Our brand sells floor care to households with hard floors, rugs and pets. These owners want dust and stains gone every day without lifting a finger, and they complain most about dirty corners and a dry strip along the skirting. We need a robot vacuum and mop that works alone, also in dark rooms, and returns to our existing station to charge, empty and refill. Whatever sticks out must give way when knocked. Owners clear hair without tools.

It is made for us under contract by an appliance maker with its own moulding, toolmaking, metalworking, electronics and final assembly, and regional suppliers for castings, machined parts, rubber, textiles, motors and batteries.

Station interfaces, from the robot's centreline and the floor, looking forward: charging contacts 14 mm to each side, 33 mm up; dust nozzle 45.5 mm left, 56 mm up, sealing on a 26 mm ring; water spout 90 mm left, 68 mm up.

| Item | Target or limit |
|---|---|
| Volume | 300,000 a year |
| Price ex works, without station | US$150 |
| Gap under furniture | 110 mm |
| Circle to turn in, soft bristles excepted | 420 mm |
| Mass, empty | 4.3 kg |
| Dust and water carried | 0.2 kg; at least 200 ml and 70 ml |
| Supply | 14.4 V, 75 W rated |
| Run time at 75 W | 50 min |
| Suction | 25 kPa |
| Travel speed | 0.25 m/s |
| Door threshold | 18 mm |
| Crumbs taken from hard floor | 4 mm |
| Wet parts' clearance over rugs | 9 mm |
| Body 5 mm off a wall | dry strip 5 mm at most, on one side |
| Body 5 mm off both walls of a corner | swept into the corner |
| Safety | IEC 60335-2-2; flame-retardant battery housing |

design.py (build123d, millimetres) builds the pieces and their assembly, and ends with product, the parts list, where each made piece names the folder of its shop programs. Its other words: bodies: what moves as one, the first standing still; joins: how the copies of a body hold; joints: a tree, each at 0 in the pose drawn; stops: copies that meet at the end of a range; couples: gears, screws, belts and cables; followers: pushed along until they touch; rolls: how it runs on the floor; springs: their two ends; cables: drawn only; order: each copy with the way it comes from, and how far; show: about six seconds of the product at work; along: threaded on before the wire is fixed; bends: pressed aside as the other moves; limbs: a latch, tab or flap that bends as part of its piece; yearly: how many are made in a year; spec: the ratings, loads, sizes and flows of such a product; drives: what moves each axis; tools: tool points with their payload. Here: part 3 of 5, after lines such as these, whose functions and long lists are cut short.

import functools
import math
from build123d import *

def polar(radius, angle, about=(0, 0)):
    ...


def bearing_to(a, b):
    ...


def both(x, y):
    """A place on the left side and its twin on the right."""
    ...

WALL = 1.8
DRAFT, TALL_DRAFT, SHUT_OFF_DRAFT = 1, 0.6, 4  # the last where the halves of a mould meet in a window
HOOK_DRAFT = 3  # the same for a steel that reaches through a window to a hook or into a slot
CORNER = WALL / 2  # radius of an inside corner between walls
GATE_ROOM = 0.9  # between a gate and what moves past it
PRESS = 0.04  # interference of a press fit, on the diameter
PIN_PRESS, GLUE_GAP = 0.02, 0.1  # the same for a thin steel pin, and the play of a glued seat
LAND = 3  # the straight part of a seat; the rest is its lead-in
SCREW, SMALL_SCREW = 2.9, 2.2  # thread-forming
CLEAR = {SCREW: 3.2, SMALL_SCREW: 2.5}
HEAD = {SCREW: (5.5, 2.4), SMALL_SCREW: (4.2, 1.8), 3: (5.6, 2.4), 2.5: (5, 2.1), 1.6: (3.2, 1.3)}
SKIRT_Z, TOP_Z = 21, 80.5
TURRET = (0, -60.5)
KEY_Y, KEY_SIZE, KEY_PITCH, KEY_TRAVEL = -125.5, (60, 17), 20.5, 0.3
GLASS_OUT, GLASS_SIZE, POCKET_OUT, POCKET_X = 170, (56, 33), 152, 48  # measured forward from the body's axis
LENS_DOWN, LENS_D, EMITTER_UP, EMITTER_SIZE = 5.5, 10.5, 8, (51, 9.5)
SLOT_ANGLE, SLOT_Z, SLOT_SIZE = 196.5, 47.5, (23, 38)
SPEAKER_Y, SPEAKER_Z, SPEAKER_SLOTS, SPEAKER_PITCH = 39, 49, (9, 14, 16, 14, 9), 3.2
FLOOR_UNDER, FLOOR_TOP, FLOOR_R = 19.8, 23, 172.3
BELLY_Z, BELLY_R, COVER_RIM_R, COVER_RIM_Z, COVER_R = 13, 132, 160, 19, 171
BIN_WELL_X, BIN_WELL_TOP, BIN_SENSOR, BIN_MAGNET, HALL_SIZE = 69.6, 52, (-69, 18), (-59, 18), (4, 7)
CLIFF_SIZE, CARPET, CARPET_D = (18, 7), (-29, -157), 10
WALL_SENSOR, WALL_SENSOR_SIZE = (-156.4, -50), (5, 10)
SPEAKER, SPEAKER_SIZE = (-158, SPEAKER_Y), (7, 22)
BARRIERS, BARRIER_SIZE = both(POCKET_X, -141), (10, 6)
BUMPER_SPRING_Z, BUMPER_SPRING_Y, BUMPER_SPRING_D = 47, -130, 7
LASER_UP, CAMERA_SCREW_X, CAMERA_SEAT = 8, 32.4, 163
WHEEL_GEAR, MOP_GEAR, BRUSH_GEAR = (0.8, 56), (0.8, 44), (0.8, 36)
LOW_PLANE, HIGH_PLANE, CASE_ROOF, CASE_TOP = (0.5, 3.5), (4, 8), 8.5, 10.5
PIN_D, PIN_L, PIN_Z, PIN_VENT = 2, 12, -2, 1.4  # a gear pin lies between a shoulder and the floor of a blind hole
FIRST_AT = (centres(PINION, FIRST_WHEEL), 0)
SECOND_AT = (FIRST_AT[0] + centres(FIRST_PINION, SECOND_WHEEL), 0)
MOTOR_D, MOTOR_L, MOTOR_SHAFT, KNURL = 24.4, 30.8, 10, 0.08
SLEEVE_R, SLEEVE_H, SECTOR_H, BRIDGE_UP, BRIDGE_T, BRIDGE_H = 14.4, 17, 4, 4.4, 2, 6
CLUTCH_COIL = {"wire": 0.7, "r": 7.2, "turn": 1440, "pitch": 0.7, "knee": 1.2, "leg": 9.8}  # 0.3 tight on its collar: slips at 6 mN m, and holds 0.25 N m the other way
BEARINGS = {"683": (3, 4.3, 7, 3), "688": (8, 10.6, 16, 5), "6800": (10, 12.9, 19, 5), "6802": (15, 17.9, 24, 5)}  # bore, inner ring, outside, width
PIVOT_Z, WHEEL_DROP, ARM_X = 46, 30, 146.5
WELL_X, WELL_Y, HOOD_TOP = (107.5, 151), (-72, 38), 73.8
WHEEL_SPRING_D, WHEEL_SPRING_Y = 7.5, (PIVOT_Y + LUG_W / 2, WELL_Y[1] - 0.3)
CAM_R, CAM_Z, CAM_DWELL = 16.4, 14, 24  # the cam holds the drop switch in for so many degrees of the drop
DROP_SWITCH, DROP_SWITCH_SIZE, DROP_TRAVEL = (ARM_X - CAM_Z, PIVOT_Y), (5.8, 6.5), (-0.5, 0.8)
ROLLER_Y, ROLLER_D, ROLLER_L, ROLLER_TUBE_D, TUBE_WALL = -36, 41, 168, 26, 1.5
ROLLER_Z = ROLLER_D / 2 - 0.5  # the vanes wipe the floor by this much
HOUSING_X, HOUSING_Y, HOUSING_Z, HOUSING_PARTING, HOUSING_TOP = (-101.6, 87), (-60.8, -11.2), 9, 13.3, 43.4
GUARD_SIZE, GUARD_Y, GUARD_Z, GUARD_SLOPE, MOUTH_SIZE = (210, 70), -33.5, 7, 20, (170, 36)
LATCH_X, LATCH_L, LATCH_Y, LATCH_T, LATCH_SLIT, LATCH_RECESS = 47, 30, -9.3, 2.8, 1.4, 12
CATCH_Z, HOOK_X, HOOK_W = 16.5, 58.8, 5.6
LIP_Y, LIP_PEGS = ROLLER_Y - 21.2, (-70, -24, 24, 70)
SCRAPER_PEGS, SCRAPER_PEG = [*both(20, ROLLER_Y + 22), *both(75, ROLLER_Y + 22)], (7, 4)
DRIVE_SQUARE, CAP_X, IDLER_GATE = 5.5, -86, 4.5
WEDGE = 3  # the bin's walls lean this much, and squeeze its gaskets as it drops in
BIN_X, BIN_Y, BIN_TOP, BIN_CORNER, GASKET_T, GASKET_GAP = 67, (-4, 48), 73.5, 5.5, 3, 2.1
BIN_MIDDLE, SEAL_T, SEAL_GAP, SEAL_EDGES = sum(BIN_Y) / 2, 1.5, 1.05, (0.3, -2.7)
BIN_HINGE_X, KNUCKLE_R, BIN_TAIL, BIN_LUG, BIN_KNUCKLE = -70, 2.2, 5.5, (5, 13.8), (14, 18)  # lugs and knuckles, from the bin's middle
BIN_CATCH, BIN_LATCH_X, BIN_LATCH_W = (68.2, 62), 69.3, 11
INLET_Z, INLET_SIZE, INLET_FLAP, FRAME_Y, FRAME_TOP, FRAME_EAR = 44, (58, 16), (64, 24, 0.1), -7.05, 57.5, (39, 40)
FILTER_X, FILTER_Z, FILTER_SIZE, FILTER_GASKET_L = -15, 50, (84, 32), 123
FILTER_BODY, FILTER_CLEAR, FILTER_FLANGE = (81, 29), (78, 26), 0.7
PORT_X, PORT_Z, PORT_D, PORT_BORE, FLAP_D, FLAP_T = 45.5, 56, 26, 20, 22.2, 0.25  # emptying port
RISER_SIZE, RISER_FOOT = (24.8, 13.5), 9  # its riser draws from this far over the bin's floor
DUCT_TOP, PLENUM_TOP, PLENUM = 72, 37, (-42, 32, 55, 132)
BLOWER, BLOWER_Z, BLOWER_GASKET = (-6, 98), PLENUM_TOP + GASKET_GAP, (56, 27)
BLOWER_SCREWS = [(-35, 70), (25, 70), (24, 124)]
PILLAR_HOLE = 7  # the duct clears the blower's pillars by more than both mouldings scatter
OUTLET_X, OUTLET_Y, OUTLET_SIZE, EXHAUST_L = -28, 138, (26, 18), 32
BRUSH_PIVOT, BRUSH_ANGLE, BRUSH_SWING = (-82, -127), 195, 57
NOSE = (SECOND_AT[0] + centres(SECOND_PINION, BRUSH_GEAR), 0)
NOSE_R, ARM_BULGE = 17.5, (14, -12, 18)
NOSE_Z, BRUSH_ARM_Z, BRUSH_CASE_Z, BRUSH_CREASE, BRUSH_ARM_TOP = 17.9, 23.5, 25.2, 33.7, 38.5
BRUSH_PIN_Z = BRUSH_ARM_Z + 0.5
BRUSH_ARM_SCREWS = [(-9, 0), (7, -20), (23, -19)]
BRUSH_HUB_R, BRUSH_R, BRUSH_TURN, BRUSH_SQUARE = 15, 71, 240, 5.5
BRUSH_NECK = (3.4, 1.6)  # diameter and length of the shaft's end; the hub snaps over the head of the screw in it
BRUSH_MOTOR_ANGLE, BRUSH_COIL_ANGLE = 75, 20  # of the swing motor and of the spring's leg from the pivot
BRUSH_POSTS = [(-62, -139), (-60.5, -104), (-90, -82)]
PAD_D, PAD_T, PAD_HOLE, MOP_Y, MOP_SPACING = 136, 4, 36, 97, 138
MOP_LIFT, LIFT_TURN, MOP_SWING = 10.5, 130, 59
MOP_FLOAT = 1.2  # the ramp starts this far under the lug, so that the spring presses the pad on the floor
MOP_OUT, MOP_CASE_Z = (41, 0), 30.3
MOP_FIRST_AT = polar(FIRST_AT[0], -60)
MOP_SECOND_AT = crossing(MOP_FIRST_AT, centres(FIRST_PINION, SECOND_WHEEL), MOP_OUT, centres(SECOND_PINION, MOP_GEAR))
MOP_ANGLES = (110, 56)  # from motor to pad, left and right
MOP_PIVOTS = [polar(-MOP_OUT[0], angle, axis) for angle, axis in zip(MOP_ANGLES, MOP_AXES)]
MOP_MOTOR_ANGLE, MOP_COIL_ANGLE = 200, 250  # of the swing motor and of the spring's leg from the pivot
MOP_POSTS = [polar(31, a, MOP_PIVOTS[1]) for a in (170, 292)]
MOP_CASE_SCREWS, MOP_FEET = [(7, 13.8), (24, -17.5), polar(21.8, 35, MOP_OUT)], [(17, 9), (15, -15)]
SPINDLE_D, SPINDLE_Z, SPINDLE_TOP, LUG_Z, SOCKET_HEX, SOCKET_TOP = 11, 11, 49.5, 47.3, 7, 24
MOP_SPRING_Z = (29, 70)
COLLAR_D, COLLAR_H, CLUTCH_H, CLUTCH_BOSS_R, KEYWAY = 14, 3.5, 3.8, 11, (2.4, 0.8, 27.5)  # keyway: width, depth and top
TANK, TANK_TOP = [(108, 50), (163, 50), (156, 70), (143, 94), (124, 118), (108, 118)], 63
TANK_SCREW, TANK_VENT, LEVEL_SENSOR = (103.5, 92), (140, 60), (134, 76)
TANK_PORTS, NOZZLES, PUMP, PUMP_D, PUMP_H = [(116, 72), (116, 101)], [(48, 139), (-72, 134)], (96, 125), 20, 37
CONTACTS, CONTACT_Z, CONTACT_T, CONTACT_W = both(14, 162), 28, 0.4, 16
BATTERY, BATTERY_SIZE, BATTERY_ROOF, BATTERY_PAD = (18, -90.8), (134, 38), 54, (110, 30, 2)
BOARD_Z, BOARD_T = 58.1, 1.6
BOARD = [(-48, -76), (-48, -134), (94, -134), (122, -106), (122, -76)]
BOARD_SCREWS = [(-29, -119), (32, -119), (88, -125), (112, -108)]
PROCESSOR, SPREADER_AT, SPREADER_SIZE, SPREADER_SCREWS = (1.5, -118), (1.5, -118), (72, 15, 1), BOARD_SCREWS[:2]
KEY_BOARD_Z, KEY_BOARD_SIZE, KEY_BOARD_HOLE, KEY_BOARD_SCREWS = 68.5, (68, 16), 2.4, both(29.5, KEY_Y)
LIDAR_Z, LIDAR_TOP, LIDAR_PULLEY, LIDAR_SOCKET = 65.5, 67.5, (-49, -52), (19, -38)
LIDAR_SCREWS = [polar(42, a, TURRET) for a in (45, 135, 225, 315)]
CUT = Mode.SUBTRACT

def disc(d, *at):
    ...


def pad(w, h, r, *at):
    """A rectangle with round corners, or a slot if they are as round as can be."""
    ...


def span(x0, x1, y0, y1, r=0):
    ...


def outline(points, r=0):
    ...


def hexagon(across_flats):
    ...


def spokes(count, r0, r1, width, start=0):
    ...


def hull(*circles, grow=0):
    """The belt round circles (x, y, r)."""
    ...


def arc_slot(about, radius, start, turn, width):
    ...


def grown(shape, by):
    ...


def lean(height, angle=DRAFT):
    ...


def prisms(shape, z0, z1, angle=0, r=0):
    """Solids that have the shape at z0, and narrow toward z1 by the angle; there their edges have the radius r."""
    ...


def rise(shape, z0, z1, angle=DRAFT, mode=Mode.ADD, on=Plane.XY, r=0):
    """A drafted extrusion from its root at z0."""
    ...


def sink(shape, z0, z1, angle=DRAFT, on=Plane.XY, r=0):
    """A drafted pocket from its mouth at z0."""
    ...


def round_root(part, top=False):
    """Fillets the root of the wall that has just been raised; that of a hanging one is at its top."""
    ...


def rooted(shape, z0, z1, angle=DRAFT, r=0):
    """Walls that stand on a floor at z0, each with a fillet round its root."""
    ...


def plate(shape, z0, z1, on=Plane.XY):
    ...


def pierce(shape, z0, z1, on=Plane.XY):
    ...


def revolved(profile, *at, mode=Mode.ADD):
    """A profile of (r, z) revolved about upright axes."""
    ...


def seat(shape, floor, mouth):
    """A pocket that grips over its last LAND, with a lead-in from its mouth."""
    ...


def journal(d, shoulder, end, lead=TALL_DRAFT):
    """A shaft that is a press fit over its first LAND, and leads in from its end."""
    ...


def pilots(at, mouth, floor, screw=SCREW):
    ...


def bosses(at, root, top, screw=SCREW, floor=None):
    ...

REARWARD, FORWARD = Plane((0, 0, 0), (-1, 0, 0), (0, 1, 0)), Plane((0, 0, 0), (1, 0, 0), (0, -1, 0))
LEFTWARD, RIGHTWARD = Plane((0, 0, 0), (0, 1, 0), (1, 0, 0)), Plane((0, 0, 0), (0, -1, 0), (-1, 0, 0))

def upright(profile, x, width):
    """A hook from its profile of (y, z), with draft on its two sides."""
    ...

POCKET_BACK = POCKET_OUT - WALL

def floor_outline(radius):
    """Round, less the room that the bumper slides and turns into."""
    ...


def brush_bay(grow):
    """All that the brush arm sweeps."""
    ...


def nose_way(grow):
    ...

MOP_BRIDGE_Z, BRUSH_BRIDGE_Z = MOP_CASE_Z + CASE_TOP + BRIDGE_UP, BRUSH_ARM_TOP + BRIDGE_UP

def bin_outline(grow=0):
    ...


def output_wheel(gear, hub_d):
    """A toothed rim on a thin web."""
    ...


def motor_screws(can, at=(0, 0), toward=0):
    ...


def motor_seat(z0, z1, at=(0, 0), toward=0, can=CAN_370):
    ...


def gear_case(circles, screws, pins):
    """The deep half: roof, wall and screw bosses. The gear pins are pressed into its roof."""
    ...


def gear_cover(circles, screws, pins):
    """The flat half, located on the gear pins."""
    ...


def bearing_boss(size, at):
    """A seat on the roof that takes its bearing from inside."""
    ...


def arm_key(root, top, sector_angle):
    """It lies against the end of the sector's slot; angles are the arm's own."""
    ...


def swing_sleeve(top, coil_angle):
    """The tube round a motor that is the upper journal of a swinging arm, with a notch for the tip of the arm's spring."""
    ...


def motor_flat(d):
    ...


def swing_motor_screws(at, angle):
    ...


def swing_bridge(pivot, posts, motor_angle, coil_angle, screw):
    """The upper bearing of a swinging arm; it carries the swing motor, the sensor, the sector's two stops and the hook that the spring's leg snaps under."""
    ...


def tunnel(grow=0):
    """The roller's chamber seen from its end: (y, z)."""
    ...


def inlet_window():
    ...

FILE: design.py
def make_idle_plug():
    bore = ROLLER_TUBE_D - 2 * TUBE_WALL
    with BuildPart() as plug:
        rise(disc(bore - GLUE_GAP), 0, 8)
        sink(disc(bore - 3.6) - disc(6.6), 8, 2, r=CORNER)
        pierce(disc(3 - PRESS), 0, 6.5)
    return plug.part


def make_roller_cap():
    """Closes the chamber and carries the idle bearing; its z runs outboard"""
    with BuildPart() as cap:
        plate(Pos(-ROLLER_Y, -ROLLER_Z) * tunnel(-WALL - 0.2), 0, 2)
        rise(disc(10.6), 2, 5)
        pierce(disc(7 - PRESS), 0, 3)
        pierce(disc(5.4), 3, 5)
    return cap.part


def guard_hooks():
    """The middle of the rear face of each front hook's arm; the guard is hooked in here, and swung up until its latches catch."""
    return both(LATCH_X, HOUSING_Y[0] - 1.4)


def latch_span(side, x0, x1, y0, y1):
    return span(side * x0, side * x1, y0, y1)


def latch_slits():
    """They free each latch from the guard, all but the root of its blade."""
    root, tip, back, rear = LATCH_X - LATCH_L / 2, LATCH_X + LATCH_L / 2, LATCH_Y + LATCH_T, GUARD_Y + GUARD_SIZE[1] / 2 + 1
    slits = [(root - LATCH_SLIT, tip + LATCH_SLIT, LATCH_Y - LATCH_SLIT - 0.2, LATCH_Y), (tip, tip + LATCH_SLIT, LATCH_Y, rear),
             (root - LATCH_SLIT, root, back, rear), (root, LATCH_X - LATCH_RECESS / 2 - 1.6, back, back + LATCH_SLIT)]
    return prisms(Sketch() + [latch_span(side, *slit) for side in (1, -1) for slit in slits], GUARD_Z, BELLY_Z, -TALL_DRAFT)


def hook_windows():
    """The guard is open under its front hooks and under the barbs of its latches."""
    barbs = pad(HOOK_W + 0.2, 1.3, 0, *both(HOOK_X, LATCH_Y + LATCH_T + 0.45))
    return prisms(pad(12.2, 1.2, 0, *[(x, y + 0.6) for x, y in guard_hooks()]) + barbs, CATCH_Z, GUARD_Z, -HOOK_DRAFT)


def latch_recesses():
    """A finger's hollow in each latch, open to the rear."""
    return prisms(pad(LATCH_RECESS, 12, 0, *both(LATCH_X, LATCH_Y + LATCH_T + 6)), GUARD_Z, BELLY_Z - 1.6, 3)


GUARD_RAMP = Plane((0, GUARD_Y - GUARD_SIZE[1] / 2, BELLY_Z - 0.9), z_dir=(0, *polar(1, 45)))  # its front edge rides up a threshold


def guard_hollow():
    hollow = prisms(pad(GUARD_SIZE[0] - 3.2, GUARD_SIZE[1] - 3.2, 6.9, (0, GUARD_Y)), BELLY_Z, GUARD_Z + WALL, GUARD_SLOPE, CORNER)[0]
    ramp = prisms(pad(300, 200, 0), GUARD_Z + WALL, BELLY_Z + 1)[0].split(GUARD_RAMP.offset(1.6))
    return hollow & ramp.fillet(2 * CORNER, ramp.edges().group_by(Axis.Z)[0].sort_by(Axis.Y)[:1])


def make_roller_guard():
    inside, plan = GUARD_Z + WALL, pad(*GUARD_SIZE, 8.5, (0, GUARD_Y))
    root, tip, back, rear = LATCH_X - LATCH_L / 2, LATCH_X + LATCH_L / 2, LATCH_Y + LATCH_T, GUARD_Y + GUARD_SIZE[1] / 2 + 1
    body = prisms(plan, BELLY_Z - 0.8, BELLY_Z)[0].fuse(*prisms(plan, BELLY_Z - 0.8, GUARD_Z, GUARD_SLOPE)).split(GUARD_RAMP)
    with BuildPart() as guard:
        add(body)
        add(guard_hollow(), mode=CUT)
        pierce(pad(*MOUTH_SIZE, 2, (0, ROLLER_Y)), GUARD_Z, inside)
        pierce(pad(1, GUARD_SIZE[1], 0, *both(MOUTH_SIZE[0] / 2 + 2, GUARD_Y)), GUARD_Z, GUARD_Z + 0.3)  # the seams of its two ends
        for x, y in guard_hooks():
            hook = [(y, CATCH_Z), (y + 0.7, CATCH_Z), (y + 0.7, CATCH_Z + 0.8), (y - 0.5, CATCH_Z + 2.8)]
            add(upright([(y, inside), *hook, (y - 1.2, CATCH_Z + 2.8), (y - 1.85, inside)], x, 12))
        # Two finger latches, each on a blade that bends forward under 6 N; the walls beside them lie against the housing
        for side in (1, -1):
            at = functools.partial(latch_span, side)
            walls = at(root - 3.4, root - LATCH_SLIT - 0.2, HOUSING_Y[1] + 0.5, rear) + at(tip + LATCH_SLIT + 0.2, tip + 3.4, HOUSING_Y[1] + 0.5, rear)
            blade = at(root - 2, tip, LATCH_Y, back) + at(LATCH_X - LATCH_RECESS / 2 - 1.6, LATCH_X + LATCH_RECESS / 2 + 1.6, LATCH_Y, rear)
            add([solid & body for solid in prisms(walls + blade, inside, BELLY_Z, TALL_DRAFT)])
            barb = [(back - 0.1, CATCH_Z), (back + 0.9, CATCH_Z), (back + 0.9, CATCH_Z + 0.6), (back - 0.6, CATCH_Z + 2.6)]
            add(upright([(back - 0.15, BELLY_Z), *barb, (LATCH_Y + 0.4, CATCH_Z + 2.6), (LATCH_Y + 0.15, BELLY_Z)], side * HOOK_X, HOOK_W))
        add([*latch_slits(), *hook_windows(), *latch_recesses()], mode=CUT)
        pierce(pad(*SCRAPER_PEG, 0.5, *SCRAPER_PEGS), GUARD_Z, inside)
        pierce(disc(2.4, *[(x, LIP_Y) for x in LIP_PEGS]), GUARD_Z, inside)
        rise(pad(1.6, 20, 0.5, (CAP_X - 3.1, ROLLER_Y)), inside, ROLLER_Z - 6)  # locks the end cap
        rise(pad(1.8, 8, 0.5, *[(HOUSING_X[1] + 1.1, ROLLER_Y + dy) for dy in (-19.5, 19.5)]), inside, BELLY_Z)  # cheeks against the housing's end
    return guard.part


LIP_T, LIP_KNEE, LIP_TIP = 1.2, (LIP_Y + 2.2, GUARD_Z), (LIP_Y + 7, 5.3)


def make_guard_lip():
    """Slit flaps that trail toward the floor, and stay 4.4 mm over it, so that crumbs pass under them."""
    top = [(LIP_Y - 4.8, GUARD_Z), LIP_KNEE, LIP_TIP]
    under = [(LIP_TIP[0], LIP_TIP[1] - 0.9), (LIP_KNEE[0], GUARD_Z - 0.95), (LIP_Y - 4.8, GUARD_Z - 0.95)]
    head = GUARD_Z + WALL
    with BuildPart() as lip:
        plate(outline(top + under), -MOUTH_SIZE[0] / 2, MOUTH_SIZE[0] / 2, LEFTWARD)
        pierce(pad(1.6, 10, 0, *[(MOUTH_SIZE[0] * k / 6, LIP_Y + 5) for k in range(-2, 3)]), 0, GUARD_Z)
        revolved([(0, GUARD_Z), (1.25, GUARD_Z), (1.25, head), (1.65, head), (1.65, head + 0.4), (0.9, head + 1.5), (0, head + 1.5)], *[(x, LIP_Y) for x in LIP_PEGS])  # barbed pegs
    return lip.part


def make_guard_scraper():
    """The blade behind the roller, which turns the dirt up into the chamber."""
    edge = ROLLER_Y + MOUTH_SIZE[1] / 2
    with BuildPart() as scraper:
        plate(span(-MOUTH_SIZE[0] / 2, MOUTH_SIZE[0] / 2, edge, edge + 6.6), GUARD_Z - LIP_T, GUARD_Z)
        rise(span(-MOUTH_SIZE[0] / 2, MOUTH_SIZE[0] / 2, edge, edge + 1.6), GUARD_Z - LIP_T, 0, 2)
        plate(pad(SCRAPER_PEG[0] + 0.3, SCRAPER_PEG[1] + 0.3, 0.6, *SCRAPER_PEGS), GUARD_Z, GUARD_Z + WALL)
    return scraper.part


# ======== Bin and ducts
def bin_wall_y(z, rear):
    return BIN_Y[rear] + (1 - 2 * rear) * lean(BIN_TOP - z, WEDGE)


def on_bin_wall(x, z, rear, off=0):
    """A place on the bin's front or rear wall, with its z out of the wall and its y up."""
    side = 2 * rear - 1
    return Location(Plane((x, bin_wall_y(z, rear), z), (-side, 0, 0), (0, side * math.cos(math.radians(WEDGE)), -math.sin(math.radians(WEDGE))))) * Pos(0, 0, off)


def filter_window():
    return pad(*FILTER_BODY, 2, (-FILTER_X, FILTER_Z))


BIN_LID_Z, BIN_PIN = BIN_TOP + SEAL_GAP, (BIN_HINGE_X, BIN_TOP)
# The open lid's two tails stand against the bin's wall
BIN_LID_OPEN = 90 + WEDGE + math.degrees(math.atan(SEAL_GAP / BIN_TAIL) + math.asin((-BIN_X - BIN_HINGE_X) * math.cos(math.radians(WEDGE)) / math.hypot(BIN_TAIL, SEAL_GAP)))


def beside_middle(x0, x1, ys):
    """Two strips, the same way before and behind the bin's middle."""
    return span(x0, x1, BIN_MIDDLE + ys[0], BIN_MIDDLE + ys[1]) + span(x0, x1, BIN_MIDDLE - ys[0], BIN_MIDDLE - ys[1])


def pin_holes(d, depth):
    """The holes of the bin's two hinge pins, which end so far from its middle."""
    return [FORWARD * prisms(disc(d, BIN_PIN), -BIN_MIDDLE + way * depth, -BIN_MIDDLE + way * (BIN_KNUCKLE[1] + 1))[0] for way in (1, -1)]


def make_bin():
    lug, plan = FORWARD * prisms(hull((*BIN_PIN, KNUCKLE_R), (1 - BIN_X, BIN_TOP - 6, 0.5)) + span(BIN_HINGE_X, 1 - BIN_X, BIN_TOP - 2, BIN_TOP), -60, 10)[0], beside_middle(-80, -60, BIN_LUG)
    with BuildPart() as tub:
        rise(bin_outline(), BIN_TOP, FLOOR_TOP, WEDGE, r=CORNER + WALL)
        add([lug & solid for z in (BIN_TOP - 8, BIN_TOP + 3) for solid in prisms(plan, BIN_TOP, z, TALL_DRAFT)])
        rise(span(BIN_X - 1.5, BIN_CATCH[0], BIN_MIDDLE - BIN_LATCH_W / 2, BIN_MIDDLE + BIN_LATCH_W / 2), BIN_TOP, BIN_CATCH[1], TALL_DRAFT)  # the latch's catch
        sink(bin_outline(-WALL), BIN_TOP, FLOOR_TOP + WALL, WEDGE, r=CORNER)
        for x, foot in both(RISER_SIZE[0] / 2 + 2.4, FLOOR_TOP + 1 - PORT_Z):  # the riser is welded on between two ribs
            plate(outline([(x - 0.75, foot), (x + 0.75, foot), (x + 0.4, 0), (x - 0.4, 0)]), -WALL - 1.2, -1, Plane(on_bin_wall(PORT_X, PORT_Z, True)))
        add(pin_holes(PIN_D + GLUE_GAP, BIN_KNUCKLE[1] - PIN_L), mode=CUT)
        plate(disc(6.6, BIN_MAGNET) - disc(4 + GLUE_GAP, BIN_MAGNET), FLOOR_TOP + WALL, FLOOR_TOP + WALL + 2.4)
        pierce(inlet_window(), -2, 20, FORWARD)
        pierce(filter_window() + disc(PORT_BORE, (-PORT_X, PORT_Z)), 40, 55, REARWARD)
        pierce(pad(FILTER_SIZE[0] + 0.4, FILTER_SIZE[1] + 0.4, 3), -FILTER_FLANGE, 1, Plane(on_bin_wall(FILTER_X, FILTER_Z, True)))  # the filter's seat
        pierce(disc(FLAP_D + 0.5), -FLAP_T, 1, Plane(on_bin_wall(PORT_X, PORT_Z, True)))  # the flap lies flush
    return tub.part


def latch_window():
    """The bin lid is open over its latch's hook."""
    half = BIN_LATCH_W / 2 + 0.05
    return prisms(span(BIN_CATCH[0] - 0.75, BIN_LATCH_X, BIN_MIDDLE - half, BIN_MIDDLE + half), BIN_CATCH[1], BIN_LID_Z + WALL, -HOOK_DRAFT)


def make_bin_lid():
    under, top, (ledge, catch), x = BIN_LID_Z, BIN_LID_Z + WALL, BIN_CATCH, BIN_LATCH_X
    knuckle = FORWARD * prisms(hull((*BIN_PIN, KNUCKLE_R), (BIN_HINGE_X, under + 5, KNUCKLE_R + 0.1)), -60, 10)[0]
    latch = [(x + 1.45, top), (x + 0.12, top), (x - 0.05, catch), (ledge - 0.7, catch), (ledge - 0.7, catch - 0.6), (x - 0.2, catch - 3), (x - 0.1, catch - 7), (x + 1, catch - 7), (x + 1.45, under)]
    with BuildPart() as lid:
        plate(bin_outline(SEAL_EDGES[0]) + beside_middle(BIN_HINGE_X - BIN_TAIL, -BIN_X, BIN_KNUCKLE) + pad(2 * (x + 1.45 - BIN_X), BIN_LATCH_W + 6.4, 0, (BIN_X, BIN_MIDDLE)), under, top)
        add([knuckle & solid for solid in prisms(beside_middle(-80, -60, BIN_KNUCKLE), under, BIN_TOP - 3, TALL_DRAFT)])
        add(pin_holes(PIN_D + 0.2, BIN_KNUCKLE[0] - 1), mode=CUT)
        add(latch_window(), mode=CUT)
        plate(outline(latch), -BIN_MIDDLE - BIN_LATCH_W / 2, -BIN_MIDDLE + BIN_LATCH_W / 2, FORWARD)
        rise(bin_outline(SEAL_EDGES[1] - 0.1), under, under - 3, WEDGE)
        sink(bin_outline(SEAL_EDGES[1] - 1.6), under - 3, under, r=CORNER)
        rise(pad(43.2, 28.8, 3.6, (0, BIN_MIDDLE)), under, under - 8, 2, r=CORNER + WALL)
        round_root(lid, top=True)
        sink(pad(40, 12, 2, (0, BIN_MIDDLE - 6.8), (0, BIN_MIDDLE + 6.8)), top, top - 8, 2, r=CORNER)  # two finger wells
    return lid.part


def make_bin_seal():
    with BuildPart() as seal:
        plate(Pos(0, -BIN_MIDDLE) * (bin_outline(SEAL_EDGES[0]) - bin_outline(SEAL_EDGES[1])), 0, SEAL_T)
    return seal.part


def make_inlet_flap():
    """It hangs inside the inlet; the air lifts it, and it keeps the dirt in when the blower stops."""
    with BuildPart() as flap:
        plate(pad(*INLET_FLAP[:2], 3), -INLET_FLAP[2], 0)
    return flap.part


def riser_mouth():
    """What lies below the riser's slanted foot."""
    foot = FLOOR_TOP + WALL + RISER_FOOT - PORT_Z
    return prisms(span(-20, 20, foot - 10, foot), 0, 20, -SHUT_OFF_DRAFT)[0]


def make_port_riser():
    """A hood over the emptying port, open below, so that the station draws from the bin's floor; z runs into the bin."""
    w, deep = RISER_SIZE
    with BuildPart() as riser:
        rise(disc(w + 3.2) + span(-w / 2 - 1.6, w / 2 + 1.6, -26, 0), 0, deep + 1.6, r=CORNER + 1.6)
        sink(disc(w) + span(-w / 2, w / 2, -28, 0), 0, deep, r=CORNER)
        add(riser_mouth(), mode=CUT)
    return riser.part


def make_port_flap():
    with BuildPart() as flap:
        plate(disc(FLAP_D), -FLAP_T, 0)
    return flap.part


def make_inlet_gasket():
    with BuildPart() as gasket:
        plate(pad(INLET_SIZE[0] + 9, INLET_SIZE[1] + 9, 6) - pad(*INLET_SIZE, 5), 0, GASKET_T)
    return gasket.part


def make_filter_gasket():
    with BuildPart() as gasket:
        plate(pad(FILTER_GASKET_L, FILTER_SIZE[1] + 9, 4) - pad(*FILTER_CLEAR, 3, (FILTER_X, 0)) - disc(PORT_D - 2 * TUBE_WALL, (PORT_X, PORT_Z - FILTER_Z)), 0, GASKET_T)
    return gasket.part


def make_blower_gasket():
    with BuildPart() as gasket:
        plate(disc(BLOWER_GASKET[0]) - disc(BLOWER_GASKET[1]), 0, GASKET_T)
    return gasket.part


def make_filter_duct():
    """A hood on the floor, from the filter to the underside of the blower."""
    front = bin_wall_y(FLOOR_TOP, True) + GASKET_GAP
    with BuildPart() as duct:
        for grow, mode in ((0, Mode.ADD), (-WALL, CUT)):
            rise(span(-65.5 - grow, 65.5 + grow, front - grow, 64 + grow, 6 + grow), FLOOR_TOP, DUCT_TOP + grow, WEDGE, mode, r=CORNER + WALL + grow)
            x0, x1, y0, y1 = PLENUM
            rise(span(x0 - grow, x1 + grow, y0, y1 + grow, 5 + grow), FLOOR_TOP, PLENUM_TOP + grow, WEDGE, mode, r=CORNER + WALL + grow)
        pierce(disc(BLOWER_GASKET[1], BLOWER) + disc(PILLAR_HOLE, *BLOWER_SCREWS), PLENUM_TOP - WALL, PLENUM_TOP)
        pierce(pad(*FILTER_CLEAR, 3, (-FILTER_X, FILTER_Z)), 40, 54, REARWARD)
        pierce(disc(PORT_D + 2 * GLUE_GAP, (-PORT_X, PORT_Z)), 40, 70, REARWARD)
    return duct.part


PORT_Y, PORT_L, PORT_MITRE = bin_wall_y(PORT_Z + PORT_D / 2, True) + GASKET_GAP + 0.2, 117.5, -15


def make_port_tube():
    """z runs to the rear; its end is cut to the wall's slant."""
    with BuildPart() as tube:
        plate(disc(PORT_D) - disc(PORT_D - 2 * TUBE_WALL), 0, PORT_L + 10)
        split(bisect_by=Plane((0, 0, PORT_L), z_dir=(math.tan(math.radians(PORT_MITRE)), 0, 1)), keep=Keep.BOTTOM)
    return tube.part


def exhaust_flare(grow):
    w, h = OUTLET_SIZE
    ends = ((pad(w + 2 * grow, h + 2 * grow, 2 + grow), 0), (pad(62 + 2 * grow, h + 1.5 + 2 * grow, 2 + grow, (OUTLET_X + 11, 0)), EXHAUST_L))
    return Solid.make_loft([(Pos(0, 0, z) * s).wire() for s, z in ends], ruled=True)


def exhaust_room(grow=0):
    """The inside of the rear wall, as the exhaust duct sees it."""
    return Solid.make_cylinder(171.8 + grow, 60, Plane((OUTLET_X, -30, -OUTLET_Y), (0, 0, -1), (0, 1, 0)))


def make_exhaust_duct():
    """z runs to the rear from the blower's outlet."""
    w, h = OUTLET_SIZE
    with BuildPart() as duct:
        add(exhaust_flare(WALL))
        add(exhaust_flare(0), mode=CUT)
        plate(pad(w + 2 * WALL, h + 2 * WALL, 2 + WALL) - pad(w - PRESS, h - PRESS, 2), -LAND, 0)
        add(exhaust_room(), mode=Mode.INTERSECT)
    return duct.part


# ======== Side brush. The arm: x runs from the pivot to the nose
BRUSH_KEY = BRUSH_MOTOR_ANGLE + BRUSH_SWING / 2


def brush_arm_outline(grow=0):
    return hull((0, 0, 15), ARM_BULGE, (*NOSE, NOSE_R), grow=grow)


def make_brush_arm():
    nose_floor = NOSE_Z + 1.7
    with BuildPart() as arm:
        rise(brush_arm_outline(), BRUSH_CREASE, BRUSH_ARM_Z, TALL_DRAFT)
        rise(disc(2 * NOSE_R - 0.3, NOSE), BRUSH_ARM_Z, NOSE_Z)
        sink(brush_arm_outline(-1.7), BRUSH_CREASE, BRUSH_CASE_Z, TALL_DRAFT, r=CORNER)
        # inside: bearing seat, screw cups, pivot and pin holes
        sink(disc(2 * NOSE_R - 4, NOSE) - disc(19.4, NOSE), BRUSH_CASE_Z + CORNER, nose_floor, r=CORNER)
        seat(disc(16 - PRESS, NOSE), nose_floor, BRUSH_CASE_Z)
        rise(disc(7.4, *BRUSH_ARM_SCREWS), BRUSH_CASE_Z, BRUSH_ARM_Z + 3.6)
        pierce(disc(4.6, *BRUSH_ARM_SCREWS), BRUSH_ARM_Z, BRUSH_ARM_Z + 2)
        pierce(disc(12.2, NOSE), NOSE_Z, nose_floor)
        pierce(disc(CLEAR[SMALL_SCREW], *BRUSH_ARM_SCREWS) + disc(5.2) + disc(PIN_VENT, FIRST_AT, SECOND_AT), BRUSH_ARM_Z, BRUSH_ARM_Z + 3.6)
        pierce(disc(PIN_D - PIN_PRESS, FIRST_AT, SECOND_AT), BRUSH_PIN_Z, BRUSH_CASE_Z)
    return arm.part

def make_brush_cap():
    under = BRUSH_ARM_TOP - WALL
    with BuildPart() as cap:
        rise(brush_arm_outline(), BRUSH_CREASE, BRUSH_ARM_TOP, 50)
        rise(disc(29.8), BRUSH_CREASE, BRUSH_ARM_TOP)
        arm_key(BRUSH_CREASE, BRUSH_ARM_TOP, BRUSH_KEY - BRUSH_ANGLE)
        sink(brush_arm_outline(-2.2), BRUSH_CREASE, under, 50, r=2 * CORNER)
        sink(disc(25), BRUSH_CREASE, under, r=CORNER)
        sink(disc(15, NOSE), BRUSH_ARM_TOP, BRUSH_ARM_TOP - 0.3, 45)  # the dimple on the nose
        # inside and behind the bumper
        swing_sleeve(BRUSH_ARM_TOP, BRUSH_COIL_ANGLE - BRUSH_ANGLE)
        bosses(BRUSH_ARM_SCREWS, under, BRUSH_ARM_Z + 3.6, SMALL_SCREW, floor=under - 1)
        rise(disc(4.8, FIRST_AT, SECOND_AT), under, BRUSH_CREASE)
        pierce(disc(PIN_D + 0.06, FIRST_AT, SECOND_AT), BRUSH_CREASE, BRUSH_PIN_Z + PIN_L + 0.15)
        rise(disc(3.9, NOSE), under, BRUSH_CREASE - 4)
        plate(disc(23), BRUSH_ARM_TOP - 2, under)
        motor_seat(BRUSH_ARM_TOP - 2, BRUSH_ARM_TOP)
    return cap.part


BRUSH_SEAT = NOSE_Z - 5.5


def make_brush_gear():
    bearing, end = NOSE_Z + 6.7 - BRUSH_CASE_Z, BRUSH_SEAT - BRUSH_CASE_Z
    with BuildPart() as gear:
        output_wheel(BRUSH_GEAR, 10)
        rise(disc(10), HIGH_PLANE[0], bearing)
        journal(8, bearing, bearing - 7)
        rise(pad(BRUSH_SQUARE, BRUSH_SQUARE, 0.8), bearing - 7, end, TALL_DRAFT)
        sink(disc(4.1), HIGH_PLANE[1], bearing - 5.5, TALL_DRAFT)
        rise(disc(BRUSH_NECK[0]), end, end - BRUSH_NECK[1], TALL_DRAFT)
        pilots([(0, 0)], end - BRUSH_NECK[1], bearing - 5.5, SMALL_SCREW)
    return gear.part


LEG_START, BRISTLE_ROOT, BRISTLE_WAY = polar(10.6, 22), polar(28.5, 6), -38
LEG_LINE = [(8, 14.5), (14, 13), (20, 8.8), (26, 6.2), (36, 4.55)]  # (r, z) of a leg's middle
BRISTLE_LINE = [*LEG_LINE[-2:], (52, 2.2), (BRUSH_R, 1)]


def band(line, half):
    """A third of a ring that lies half above and half below a line of (r, z)."""
    with BuildSketch(Plane.XZ) as section:
        with BuildLine():
            top = Spline(*[(r, z + h) for (r, z), h in zip(line, half)])
            bottom = Spline(*[(r, z - h) for (r, z), h in zip(line, half)])
            Line(top @ 0, bottom @ 0)
            Line(top @ 1, bottom @ 1)
        make_face()
    return Rot(0, 0, -60) * Solid.revolve(section.sketch.face(), 120, Axis.Z)


def bristle_fan():
    """Seven tufts that spread from one root and trail behind their leg."""
    tips = [polar(BRUSH_R - 1, -29 + 14 * k / 13) for k in range(14)]
    way = BRISTLE_WAY
    edge = [polar(1.3, way - 90, BRISTLE_ROOT), polar(1.3, way - 90, polar(7, way, BRISTLE_ROOT))]
    for k in range(0, 14, 2):
        edge += [tips[k], tips[k + 1]]
        if k < 12:
            edge.append(tuple((a + b) / 2 * 0.7 + c * 0.3 for a, b, c in zip(tips[k + 1], tips[k + 2], BRISTLE_ROOT)))
    edge += [polar(1.3, way + 90, polar(7, way, BRISTLE_ROOT)), polar(1.3, way + 90, BRISTLE_ROOT)]
    return outline(edge)


def make_bristles():
    """As the floor bends them."""
    with BuildPart() as bristles:
        add(band(BRISTLE_LINE, [1, 1, 1, 0.95]))
        rise(bristle_fan(), -1, 10, 0, Mode.INTERSECT)
    return bristles.part


def make_brush_hub():
    top, bottom = NOSE_Z - 0.6, BRUSH_SEAT - 3.4
    with BuildSketch() as plan:
        with BuildLine(mode=Mode.PRIVATE) as path:
            Line(polar(4.3, BRISTLE_WAY, BRISTLE_ROOT), BRISTLE_ROOT)
            TangentArc(BRISTLE_ROOT, LEG_START, tangent=polar(-1, BRISTLE_WAY))
        SlotArc(path.wire(), 5)
    leg = band(LEG_LINE, [2.1] * 5) & prisms(plan.sketch, 0, 20)[0]
    with BuildPart() as hub:
        with BuildSketch(Plane.XZ):
            with BuildLine():
                Polyline((BRUSH_HUB_R, top - 1.5), (BRUSH_HUB_R, top), (0, top), (0, bottom), (6, bottom))
                RadiusArc((6, bottom), (BRUSH_HUB_R, top - 1.5), -11)
            make_face()
        revolve()
        with PolarLocations(0, 3):
            add(leg)
            add(make_bristles(), mode=CUT)
        revolved([(5.2, top), (BRUSH_HUB_R - 2.2, top), (9, BRUSH_SEAT), (5.4, BRUSH_SEAT)], mode=CUT)
        sink(pad(BRUSH_SQUARE + 0.1, BRUSH_SQUARE + 0.1, 0.8), BRUSH_SEAT, top, -TALL_DRAFT)
        pierce(disc(BRUSH_NECK[0] + 0.1), bottom, BRUSH_SEAT)  # stretched over the screw's head
        pierce(disc(4.8), bottom, BRUSH_SEAT - BRUSH_NECK[1])
    return hub.part


def make_brush_tray():
    """The black bay that the arm swings in."""
    inside = floor_outline(FLOOR_R - 0.4)
    with BuildPart() as tray:
        plate(brush_bay(2.5) & inside, SKIRT_Z - 1, FLOOR_TOP)
        rise(brush_bay(2.7) & inside, FLOOR_TOP, BRUSH_ARM_TOP - 0.5, TALL_DRAFT)
        # posts for the bridge and the pivot
        for post in BRUSH_POSTS:
            rise(hull((*post, 2.6), (*polar(6, bearing_to(post, BRUSH_PIVOT), post), 0.9)), FLOOR_TOP, BRUSH_ARM_TOP - 1)
        sink(brush_bay(1.1), BRUSH_ARM_TOP, FLOOR_TOP, TALL_DRAFT, r=CORNER)
        pierce(nose_way(0.9), SKIRT_Z - 1, FLOOR_TOP + CORNER)
        bosses(BRUSH_POSTS, FLOOR_TOP, BRUSH_BRIDGE_Z, SMALL_SCREW, floor=BRUSH_BRIDGE_Z - 9)
        pilots(BRUSH_POSTS, FLOOR_TOP, FLOOR_TOP + 9, SMALL_SCREW)
        revolved([(0, FLOOR_TOP), (4.5, FLOOR_TOP), (4.5, BRUSH_ARM_Z), (2.5, BRUSH_ARM_Z), (2.5, BRUSH_CASE_Z), (2.2, BRUSH_CASE_Z + 0.4), (0, BRUSH_CASE_Z + 0.4)], BRUSH_PIVOT)
        sink(disc(2.4, BRUSH_PIVOT), SKIRT_Z - 1, BRUSH_CASE_Z - 1)
    return tray.part


def make_brush_bridge():
    return swing_bridge(BRUSH_PIVOT, BRUSH_POSTS, BRUSH_MOTOR_ANGLE, BRUSH_COIL_ANGLE, SMALL_SCREW)


# ======== Mops. A drive: x runs from the motor to the pad, z up
MOP_CIRCLES = [(0, 0, 15), (*MOP_FIRST_AT, 12.9), (*MOP_OUT, 20.8)]
MOP_MOTOR_TURN = bearing_to((0, 0), MOP_FIRST_AT)
MOP_KEY = MOP_MOTOR_ANGLE - MOP_SWING / 2
MOP_BEARING_Z = -5.3


def make_mop_case():
    dome = MOP_SPRING_Z[1] - MOP_CASE_Z
    with BuildPart() as case:
        gear_case(MOP_CIRCLES, MOP_CASE_SCREWS, [MOP_FIRST_AT, MOP_SECOND_AT])
        arm_key(CASE_TOP, CASE_TOP, MOP_KEY - MOP_ANGLES[1])
        swing_sleeve(CASE_TOP, MOP_COIL_ANGLE - MOP_ANGLES[1])
        motor_seat(CASE_ROOF, CASE_TOP, toward=MOP_MOTOR_TURN)
        bearing_boss("6802", MOP_OUT)
        revolved([(11.4, CASE_ROOF + 6.5), (9.9, CASE_ROOF + 8.5), (9.6, dome + WALL), (0, dome + WALL), (0, dome - 7), (1.9, dome - 7), (2.1, dome),
                  (7.9, dome, CORNER), (8.2, CASE_ROOF + 7.8), (9.7, CASE_ROOF + 6.4), (11.4, CASE_ROOF + 6.4)], MOP_OUT)  # dome over the lift, with the spring's peg
    return case.part


def make_mop_base():
    low, foot, bottom = MOP_BEARING_Z, FLOOR_TOP + 0.4 - MOP_CASE_Z, MOP_BEARING_Z - CLUTCH_H - 1.3
    with BuildPart() as base:
        gear_cover(MOP_CIRCLES, MOP_CASE_SCREWS, [MOP_FIRST_AT, MOP_SECOND_AT])
        revolved([(0, -1), (15, -1), (15, -WALL), (13.9, -WALL, CORNER), (13.8, low - 1.5), (CLUTCH_BOSS_R, low - 1.5), (CLUTCH_BOSS_R - 0.1, bottom), (0, bottom)], MOP_OUT)
        seat(disc(24 - PRESS, MOP_OUT), low, 0)
        pierce(disc(19.5, MOP_OUT), low - 0.3, low)
        sink(disc(COLLAR_D + 3.4, MOP_OUT) + Pos(*MOP_OUT) * span(0, CLUTCH_COIL["leg"] + 0.2, -0.55, 0.55), low, low - CLUTCH_H, TALL_DRAFT)  # for the clutch spring and its leg
        pierce(disc(SPINDLE_D + 0.6, MOP_OUT), bottom, low)
        rooted(disc(11.6), -WALL, foot)
        sink(disc(8.2), foot, -WALL)  # over the chassis' pivot
        bosses(MOP_FEET, -WALL, foot, SMALL_SCREW, floor=-1.2)
    return base.part


def lift_ramp():
    """The room over one ramp: a lug climbs it by MOP_LIFT in LIFT_TURN, between two stops."""
    lug, over = LUG_Z - MOP_CASE_Z, 15.6
    sections = []
    for k in range(9):
        angle = -over + (LIFT_TURN + 2 * over) * k / 8
        z = lug - MOP_FLOAT + (MOP_LIFT + MOP_FLOAT) * angle / LIFT_TURN - 2.1
        aside = (k / 4 - 1) * lean(36 - z)  # draft on the two stops
        sections.append(Rot(0, 0, angle) * Wire.make_polygon([(5, 0, z), (8.5, 0, z), (8.5, aside, 36), (5, aside, 36)]))
    return Solid.make_loft(sections)


def make_mop_gear(hand):
    """Turning forward it drives the spindle by the low stop; turning back it lifts the spindle, which the clutch spring then holds."""
    top = LUG_Z - MOP_CASE_Z + MOP_LIFT + 2
    with BuildPart() as gear:
        output_wheel(MOP_GEAR, 16)
        rise(disc(16.8), HIGH_PLANE[1] - 1, CASE_ROOF, 3)
        rise(disc(16.8), HIGH_PLANE[0] + 1, MOP_BEARING_Z + 5)
        journal(15, MOP_BEARING_Z + 5, MOP_BEARING_Z - CLUTCH_H + COLLAR_H + GATE_ROOM, 3)  # the gate is on this end, over the collar
        journal(15, CASE_ROOF, top, DRAFT)
        sink(disc(SPINDLE_D + 0.25), MOP_BEARING_Z, top, -0.7)
        with PolarLocations(0, 2):
            add(lift_ramp(), mode=CUT)
        if hand < 0:
            mirror(about=Plane.XZ, mode=Mode.REPLACE)
    return gear.part


def make_mop_spindle():
    """It lies along x, which is its height in the robot."""
    with BuildPart() as spindle:
        plate(disc(SPINDLE_D), SPINDLE_Z, SPINDLE_TOP, LEFTWARD)
        plate(disc(3, (LUG_Z, 0)), -7.2, 7.2, FORWARD)
        sink(hexagon(SOCKET_HEX + 0.15), SPINDLE_Z, SOCKET_TOP, TALL_DRAFT, LEFTWARD)
        pierce(disc(6 + GLUE_GAP), SOCKET_TOP, SOCKET_TOP + 3, LEFTWARD)  # for the magnet
        sink(disc(7.7), SPINDLE_TOP, MOP_SPRING_Z[0], TALL_DRAFT, LEFTWARD)
        for way in (1, -1):
            pierce(span(0, KEYWAY[2], -KEYWAY[0] / 2, KEYWAY[0] / 2), way * (SPINDLE_D / 2 - KEYWAY[1]), way * SPINDLE_D)
    return spindle.part


def make_clutch_collar():
    """The clutch spring's drum. The spindle slides up and down on its two keys."""
    keys = pad(KEYWAY[0] - 0.25, 2, 0, *[(0, way * (SPINDLE_D / 2 - KEYWAY[1] + 1.15)) for way in (1, -1)])
    with BuildPart() as collar:
        rise(disc(COLLAR_D), 0, COLLAR_H, TALL_DRAFT)
        sink(disc(SPINDLE_D + 0.35) - keys, 0, COLLAR_H, TALL_DRAFT)
    return collar.part


HOLDER_Z, HOLDER_D = PAD_T + 1, 111  # it ends inside the round body, so that only cloth stands out
HOOK_TAPE = (HOLDER_D - 1, 60)


def drip_slots():
    """The water drips through the holder and its tape here, with the right pad drawn in or swung out; on the way between, it lands up to 3.3 mm inside the slots."""
    return spokes(12, 36, 52, 12)


def make_pad_holder():
    top, r = HOLDER_Z + 1.6, HOLDER_D / 2
    with BuildPart() as holder:
        revolved([(0, 2.5), (PAD_HOLE / 2, 2.5), (PAD_HOLE / 2 + 0.05, HOLDER_Z), (r, HOLDER_Z), (r, top + 1.4), (r - 1.4, top + 1.4), (r - 1.5, top, CORNER),
                  (PAD_HOLE / 2 - 1.5, top), (PAD_HOLE / 2 - 1.6, 4.1, CORNER), (4.9, 4.1, CORNER), (4.7, SPINDLE_Z), (0, SPINDLE_Z)])
        plate(spokes(12, PAD_HOLE / 2, r - 1, 1.2, 15), top, top + 1.2)
        rise(spokes(6, 4, PAD_HOLE / 2 - 1, 1.8), 4.1, top + 1.2)
        pierce(drip_slots(), HOLDER_Z, top)
        rise(hexagon(SOCKET_HEX), SPINDLE_Z, SOCKET_TOP, TALL_DRAFT)
        pierce(disc(4 - PRESS), SOCKET_TOP - LAND, SOCKET_TOP)  # for the steel pin that the magnet holds
        sink(disc(4 - PRESS), SOCKET_TOP - LAND, 4.3, TALL_DRAFT)
    return holder.part


def make_hook_tape():
    with BuildPart() as tape:
        plate(disc(HOOK_TAPE[0]) - disc(HOOK_TAPE[1]) - drip_slots(), PAD_T, HOLDER_Z)
    return tape.part


def make_mop_pad():
    with BuildPart() as cloth:
        plate(disc(PAD_D) - disc(PAD_HOLE + 0.5), 0, PAD_T)
    return cloth.part


def make_mop_bridge():
    return swing_bridge(MOP_PIVOTS[1], MOP_POSTS, MOP_MOTOR_ANGLE, MOP_COIL_ANGLE, SCREW)


# ======== Water tank, contacts, boards and springs
def make_tank():
    with BuildPart() as tank:
        rise(outline(TANK, 6), TANK_TOP, FLOOR_TOP, 1.3, r=CORNER + WALL)
        sink(grown(outline(TANK, 6), -WALL), TANK_TOP, FLOOR_TOP + WALL, 1.3, r=CORNER)
    return tank.part


def make_tank_lid():
    ear = TANK_SCREW
    with BuildPart() as lid:
        plate(outline(TANK, 6) + pad(14, 8, 3.5, (ear[0] + 3, ear[1])), TANK_TOP, TANK_TOP + 2)
        plate(grown(outline(TANK, 6), -WALL - 0.1) - grown(outline(TANK, 6), -WALL - 1.4), TANK_TOP - 2, TANK_TOP)
        pierce(disc(4 + GLUE_GAP, *TANK_PORTS) + disc(CLEAR[SCREW], ear) + disc(1.2, TANK_VENT), TANK_TOP, TANK_TOP + 2)  # two elbows, screw, vent
    return lid.part


CONTACT_HEEL, CONTACT_FOOT, CONTACT_UP, CONTACT_BEND, CONTACT_WIRE = 4, 8.5, 9, 1.2, (1.6, 5)


def make_contact():
    """An angle about its screw hole, with its face toward the rear."""
    with BuildPart() as contact:
        with BuildSketch(LEFTWARD):
            add(outline([(-CONTACT_HEEL, 0), (CONTACT_FOOT, 0), (CONTACT_FOOT, CONTACT_UP), (CONTACT_FOOT - CONTACT_T, CONTACT_UP), (CONTACT_FOOT - CONTACT_T, CONTACT_T), (-CONTACT_HEEL, CONTACT_T)]))
        extrude(amount=CONTACT_W / 2, both=True)
        for y, z, r in ((CONTACT_FOOT - CONTACT_T, CONTACT_T, CONTACT_BEND), (CONTACT_FOOT, 0, CONTACT_BEND + CONTACT_T)):
            fillet(contact.edges().filter_by(Axis.X).sort_by_distance((0, y, z))[0], r)
        pierce(disc(CLEAR[SMALL_SCREW]) + disc(CONTACT_WIRE[0], (CONTACT_WIRE[1], 0)), 0, CONTACT_T)  # screw, wire
    return contact.part


def make_main_board():
    with BuildPart() as board:
        plate(outline(BOARD) - disc(CLEAR[SCREW], *BOARD_SCREWS), 0, BOARD_T)
    return board.part


def make_heat_spreader():
    with BuildPart() as spreader:
        plate(pad(*SPREADER_SIZE[:2], 3, SPREADER_AT) - disc(CLEAR[SCREW], *SPREADER_SCREWS), 0, SPREADER_SIZE[2])
    return spreader.part


def make_thermal_pad():
    with BuildPart() as mat:
        plate(pad(14, 14, 1), 0, 1)
    return mat.part


def make_key_board():
    with BuildPart() as board:
        plate(pad(*KEY_BOARD_SIZE, 0, (0, KEY_Y)) - disc(KEY_BOARD_HOLE, *KEY_BOARD_SCREWS), 0, BOARD_T)
    return board.part


def make_spring(outer, wire, length):
    with BuildPart() as spring:
        plate(disc(outer) - disc(outer - 2 * wire), 0, length)
    return spring.part


# outside, wire, fitted length, free length, active coils
WHEEL_SPRING = (WHEEL_SPRING_D, 1, WHEEL_SPRING_Y[1] - WHEEL_SPRING_Y[0], 62, 44)
MOP_SPRING = (7, 0.6, MOP_SPRING_Z[1] - MOP_SPRING_Z[0], 70, 32)
BUMPER_SPRING = (BUMPER_SPRING_D, 0.5, POCKET_BACK + BUMPER_SPRING_Y, 27, 9)


# ======== Bought parts, to their catalogue sizes
def make_screw(d, length, pointed=True):
    across, high = HEAD[d]
    r, tip = d / 2, (0.1 * d, 0.8 * d) if pointed else (0.38 * d, 0.12 * d)
    with BuildPart() as screw:
        revolved([(0, -length), (tip[0], -length), (r, tip[1] - length), (r, 0), (across / 2, 0), (across / 2, 0.55 * high), (0.32 * across, high), (0, high)])
        pierce(pad(across / 2, d / 5, 0) + pad(d / 5, across / 2, 0), 0.45 * high, high)
    return screw.part


def make_pin(d, length):
    r, edge = d / 2, d / 10
    with BuildPart() as pin:
        revolved([(0, 0), (r - edge, 0), (r, edge), (r, length - edge), (r - edge, length), (0, length)])
    return pin.part


def make_ring(outside, bore, height):
    with BuildPart() as ring:
        plate(disc(outside) - disc(bore) if bore else disc(outside), 0, height)
    return ring.part


def make_inner_ring(size):
    bore, ring, _, width = BEARINGS[size]
    return make_ring(ring, bore, width)


def make_outer_ring(size):
    _, ring, outside, width = BEARINGS[size]
    return make_ring(outside, ring + 0.4, width)


def make_e_clip():
    with BuildPart() as clip:
        plate(disc(9) - disc(4) - span(0, 5, -1.7, 1.7), 0, 0.7)
    return clip.part


def make_motor(can, encoder=False):
    """Its face is at z = 0 and its shaft points down."""
    d, length, (boss, out), bush = can["d"], can["length"], can["boss"], can["shaft"] / 2 + 0.05
    with BuildPart() as motor:
        revolved([(bush, -out), (boss / 2, -out), (boss / 2, 0), (d / 2 - 0.6, 0), (d / 2, 0.6), (d / 2, length), (bush, length),
                  (bush, length - 4), (d / 2 - 3.5, length - 4), (d / 2 - 3.5, 4), (bush, 4)])
        pierce(disc(can["screw"], *motor_screws(can)), 0, 3)
        if encoder:
            plate(disc(d - 2) - disc(13), length, length + 1.2)  # Hall board
        plate(pad(0.5, 2, 0, *both(d / 2 - 3, 0)), length, length + 1.8)  # terminals
    return motor.part


def make_rotor(can, encoder=False):
    d, length, shaft = can["d"], can["length"], can["shaft"]
    knurl = outline([polar((shaft + KNURL * (-1) ** k) / 2, 15 * k) for k in range(24)])
    with BuildPart() as rotor:
        plate(disc(shaft + 0.01), -MOTOR_SHAFT, length + 2.4 * encoder)
        plate(knurl, 0.8 - MOTOR_SHAFT, -3.4)
        plate(disc(d - 8), 4.1, length - 4.1)
        if encoder:
            plate(disc(12), length + 0.4, length + 2.4)  # magnet disc
    return rotor.part


def make_swing_motor():
    with BuildPart() as motor:
        plate(pad(10, 12, 0.5), 0, 9)
        plate(disc(12) & pad(10, 12, 0), 9, 24)
        plate(disc(4), -0.7, 0)
        plate(pad(1.2, 0.4, 0, (0, 3.5), (0, -3.5)), 24, 25.3)
        pierce(disc(1.6, *swing_motor_screws((0, 0), 0)), 0, 2)
        revolved([(0, -0.7), (1.55, -0.7), (1.55, 2), (2.3, 2), (2.3, 4), (0, 4)], mode=CUT)
    return motor.part


def make_swing_shaft():
    with BuildPart() as shaft:
        revolved([(0, -2), (1.5, -2), (1.5, 2.05), (2.2, 2.05), (2.2, 3.95), (0, 3.95)])
        plate(motor_flat(3), -BRIDGE_UP - BRIDGE_T + 0.2, -2)
    return shaft.part


def make_blower():
    """Scroll, motor and driver board, about its axis and from its underside."""
    shift = lambda p: (p[0] - BLOWER[0], p[1] - BLOWER[1])
    (x, y), (w, h), ears = shift((OUTLET_X, OUTLET_Y)), OUTLET_SIZE, [shift(p) for p in BLOWER_SCREWS]
    with BuildPart() as blower:
        plate(disc(68), 0, h + 2)
        plate(pad(w, h, 2, (-x, h / 2 + 1)), 0, y, REARWARD)
        for ear in ears:
            plate(hull((*ear, 4), (ear[0] * 0.7, ear[1] * 0.7, 7)), 0, 2)
        plate(disc(34), h + 2, 26)
        plate(outline([polar(27, a) for a in (30, 150, 270)], 6), 26, 27.6)
        plate(pad(10, 5, 0, (0, -12)), 27.6, 31)
        pierce(disc(CLEAR[SCREW], *ears), 0, 2)
        pierce(disc(26), 0, 3)
        pierce(disc(64), 3, h - 1)
        pierce(pad(w - 4, h - 4, 1, (-x, h / 2 + 1)), 5, y, REARWARD)
        revolved([(0, h - 1), (2.1, h - 1), (2.1, h + 1), (12.3, h + 1), (12.3, 24.5), (0, 24.5)], mode=CUT)
    return blower.part


def make_impeller():
    with BuildPart() as impeller:
        plate(disc(50) - disc(26), 3.6, 4.6)
        with PolarLocations(0, 9):
            plate(arc_slot((14, -16), 17, 92, -38, 1), 4.6, 11)
        plate(disc(50), 11, 12.2)
        plate(disc(4), 12.2, OUTLET_SIZE[1] + 1.1)
        plate(disc(24), OUTLET_SIZE[1] + 1.1, 24.4)
    return impeller.part


LIDAR_BELT_Z, LIDAR_BELT_R, PULLEY_R = 70, 29.5, 5.3


def make_lidar_base():
    with BuildPart() as base:
        plate(disc(70, TURRET) + hull((*TURRET, 24), (*LIDAR_PULLEY, 11)) + disc(7, *LIDAR_SCREWS) + Pos(*TURRET) * spokes(4, 30, 42, 7, 45), LIDAR_Z, LIDAR_TOP)
        plate(disc(24.4, LIDAR_PULLEY), LIDAR_Z - 12, LIDAR_Z)  # motor
        plate(pad(10, 5, 0, LIDAR_SOCKET), LIDAR_Z - 4, LIDAR_Z)  # socket
        revolved([(0, LIDAR_TOP), (17.5, LIDAR_TOP), (17.5, 73), (19.5, 73), (19.5, 75), (0, 75)], TURRET)  # bearing and power coil
        revolved([(0, 56), (8, 56), (8, 63), (1.05, 63), (1.05, LIDAR_TOP), (0, LIDAR_TOP)], LIDAR_PULLEY, mode=CUT)
        pierce(disc(CLEAR[SMALL_SCREW], *LIDAR_SCREWS), LIDAR_Z, LIDAR_TOP)
    return base.part


def belt_groove(r):
    return [(r + 1, LIDAR_BELT_Z - 2), (r + 1, LIDAR_BELT_Z - 0.8), (r, LIDAR_BELT_Z - 0.8), (r, LIDAR_BELT_Z + 0.8), (r + 1, LIDAR_BELT_Z + 0.8), (r + 1, LIDAR_BELT_Z + 2)]


def make_lidar_head():
    with BuildPart() as head:
        revolved([(17.6, LIDAR_BELT_Z - 2), *belt_groove(LIDAR_BELT_R), (34, LIDAR_BELT_Z + 2), (33.6, 93), (32.6, 94), (0, 94), (0, 75.1), (19.6, 75.1), (19.6, 72.9), (17.6, 72.9)])
        pierce(pad(9, 6.5, 3, (-11, 85)) + disc(5.5, (13, 85)), 27, 36, FORWARD)  # lens and laser
    return head.part


def make_lidar_pulley():
    with BuildPart() as pulley:
        revolved([(0, 56.1), (7.8, 56.1), (7.8, 62.9), (1, 62.9), (1, LIDAR_BELT_Z - 2), *belt_groove(PULLEY_R), (0, LIDAR_BELT_Z + 2)])
    return pulley.part


def make_lidar_belt():
    wheels = (*TURRET, LIDAR_BELT_R), (*LIDAR_PULLEY, PULLEY_R)
    with BuildPart() as belt:
        plate(hull(*wheels, grow=1.2) - hull(*wheels), LIDAR_BELT_Z - 0.6, LIDAR_BELT_Z + 0.6)
    return belt.part


def make_battery():
    """Eight 18650 cells in their wrap, two by two by two."""
    (length, side), cell = BATTERY_SIZE, 19
    with BuildPart() as pack:
        plate(disc(cell, *[(y, side / 2 + z) for y in (-cell / 2 + 0.1, cell / 2 - 0.1) for z in (-cell / 2, cell / 2)]) + pad(side - 4, side - 4, 7, (0, side / 2)), -length / 2, length / 2, LEFTWARD)
        pierce(pad(10, 6, 0, (0, 29)), length / 2 - 6, length / 2, LEFTWARD)  # its socket
    return pack.part


def make_battery_pad():
    with BuildPart() as mat:
        plate(pad(*BATTERY_PAD[:2], 3), 0, BATTERY_PAD[2])
    return mat.part


def make_filter():
    """Pleats in a frame with a soft rim; its flange lies between the bin's seat and the gasket, and it is pushed out from inside the open bin. z runs forward."""
    (w, h), rear = FILTER_BODY, Plane.XY.rotated((-WEDGE, 0, 0))
    fold = [(-w / 2 + 1 + (w - 2) * k / 32, 1 + 7.5 * (k % 2)) for k in range(33)]
    with BuildPart() as hepa:
        plate(pad(w + 2 * PRESS, h + 2 * PRESS, 2), -1, 10)
        split(bisect_by=rear)
        plate(pad(*FILTER_SIZE, 3), 0, FILTER_FLANGE, rear)
        pierce(pad(w - 4, h - 4, 1), -1, 10)
        plate(outline(fold + [(x, z + 1) for x, z in fold[::-1]]), -h / 2 + 1.5, h / 2 - 1.5, FORWARD)
    return hepa.part


def make_camera():
    """Camera and emitter module, in the bezel's axes."""
    ears = both(CAMERA_SCREW_X, 0)
    with BuildPart() as camera:
        plate(pad(52, 24, 2, (0, 2)), CAMERA_SEAT - 4, GLASS_OUT - 2)
        plate(pad(2 * CAMERA_SCREW_X + 5, 6, 3) - disc(CLEAR[SMALL_SCREW], *ears), CAMERA_SEAT - 1.2, CAMERA_SEAT)
        revolved([(0, GLASS_OUT - 2), (4.2, GLASS_OUT - 2), (4.2, GLASS_OUT - 0.5), (3.2, GLASS_OUT - 0.5), (2.6, GLASS_OUT - 1.3), (1.6, GLASS_OUT - 1.3), (1, GLASS_OUT - 0.8), (0, GLASS_OUT - 0.7)], (0, -LENS_DOWN))
    return camera.part


def make_cliff_sensor():
    with BuildPart() as sensor:
        plate(pad(*CLIFF_SIZE, 3), -2, 6)
        plate(pad(CLIFF_SIZE[0] + 2, CLIFF_SIZE[1] + 2, 4), 5, 6)
        pierce(disc(4.4, *both(4, 0)), -2, -1)
    return sensor.part


def make_carpet_sensor():
    with BuildPart() as sensor:
        plate(disc(CARPET_D), 0, 7)
        plate(disc(CARPET_D + 2), 7, 9)
    return sensor.part


def make_wall_sensor():
    with BuildPart() as sensor:
        plate(pad(*WALL_SENSOR_SIZE, 0.5), 0, 41)
        pierce(disc(5.5, *[(0, SLOT_Z - FLOOR_TOP + dz) for dz in (-7, 7)]), 1.5, 3, RIGHTWARD)
    return sensor.part


def make_speaker():
    with BuildPart() as speaker:
        plate(pad(*SPEAKER_SIZE, 0.5), 0, 38)
        sink(disc(18, (0, SPEAKER_Z - FLOOR_TOP)), SPEAKER_SIZE[0] / 2, 1.5, 60, RIGHTWARD)
    return speaker.part


def make_light_barrier():
    with BuildPart() as barrier:
        plate(pad(*BARRIER_SIZE, 0.5), 0, 15)
        pierce(pad(3.2, 8, 0), 9, 15)
    return barrier.part


def make_drop_switch():
    w, d = DROP_SWITCH_SIZE
    with BuildPart() as switch:
        plate(pad(w, d, 0.3), -10, 0)
        pierce(disc(3.3), -8.2 - DROP_TRAVEL[1], -7.6 - DROP_TRAVEL[0])
        pierce(disc(2.1), -10, -8.2)
    return switch.part


PLUNGER_TIP = PIVOT_Z + CAM_R - lean(CAM_Z, TALL_DRAFT) - HOOD_TOP


def make_drop_plunger():
    """Pressed in by the wheel arm's cam until the wheel hangs."""
    with BuildPart() as plunger:
        revolved([(0, PLUNGER_TIP), (0.4, PLUNGER_TIP), (1, PLUNGER_TIP + 0.6), (1, -8.2), (1.6, -8.2), (1.6, -7.6), (0, -7.6)])
    return plunger.part


def make_hall_sensor():
    with BuildPart() as sensor:
        plate(pad(*HALL_SIZE, 0.5), 0, 5)
    return sensor.part
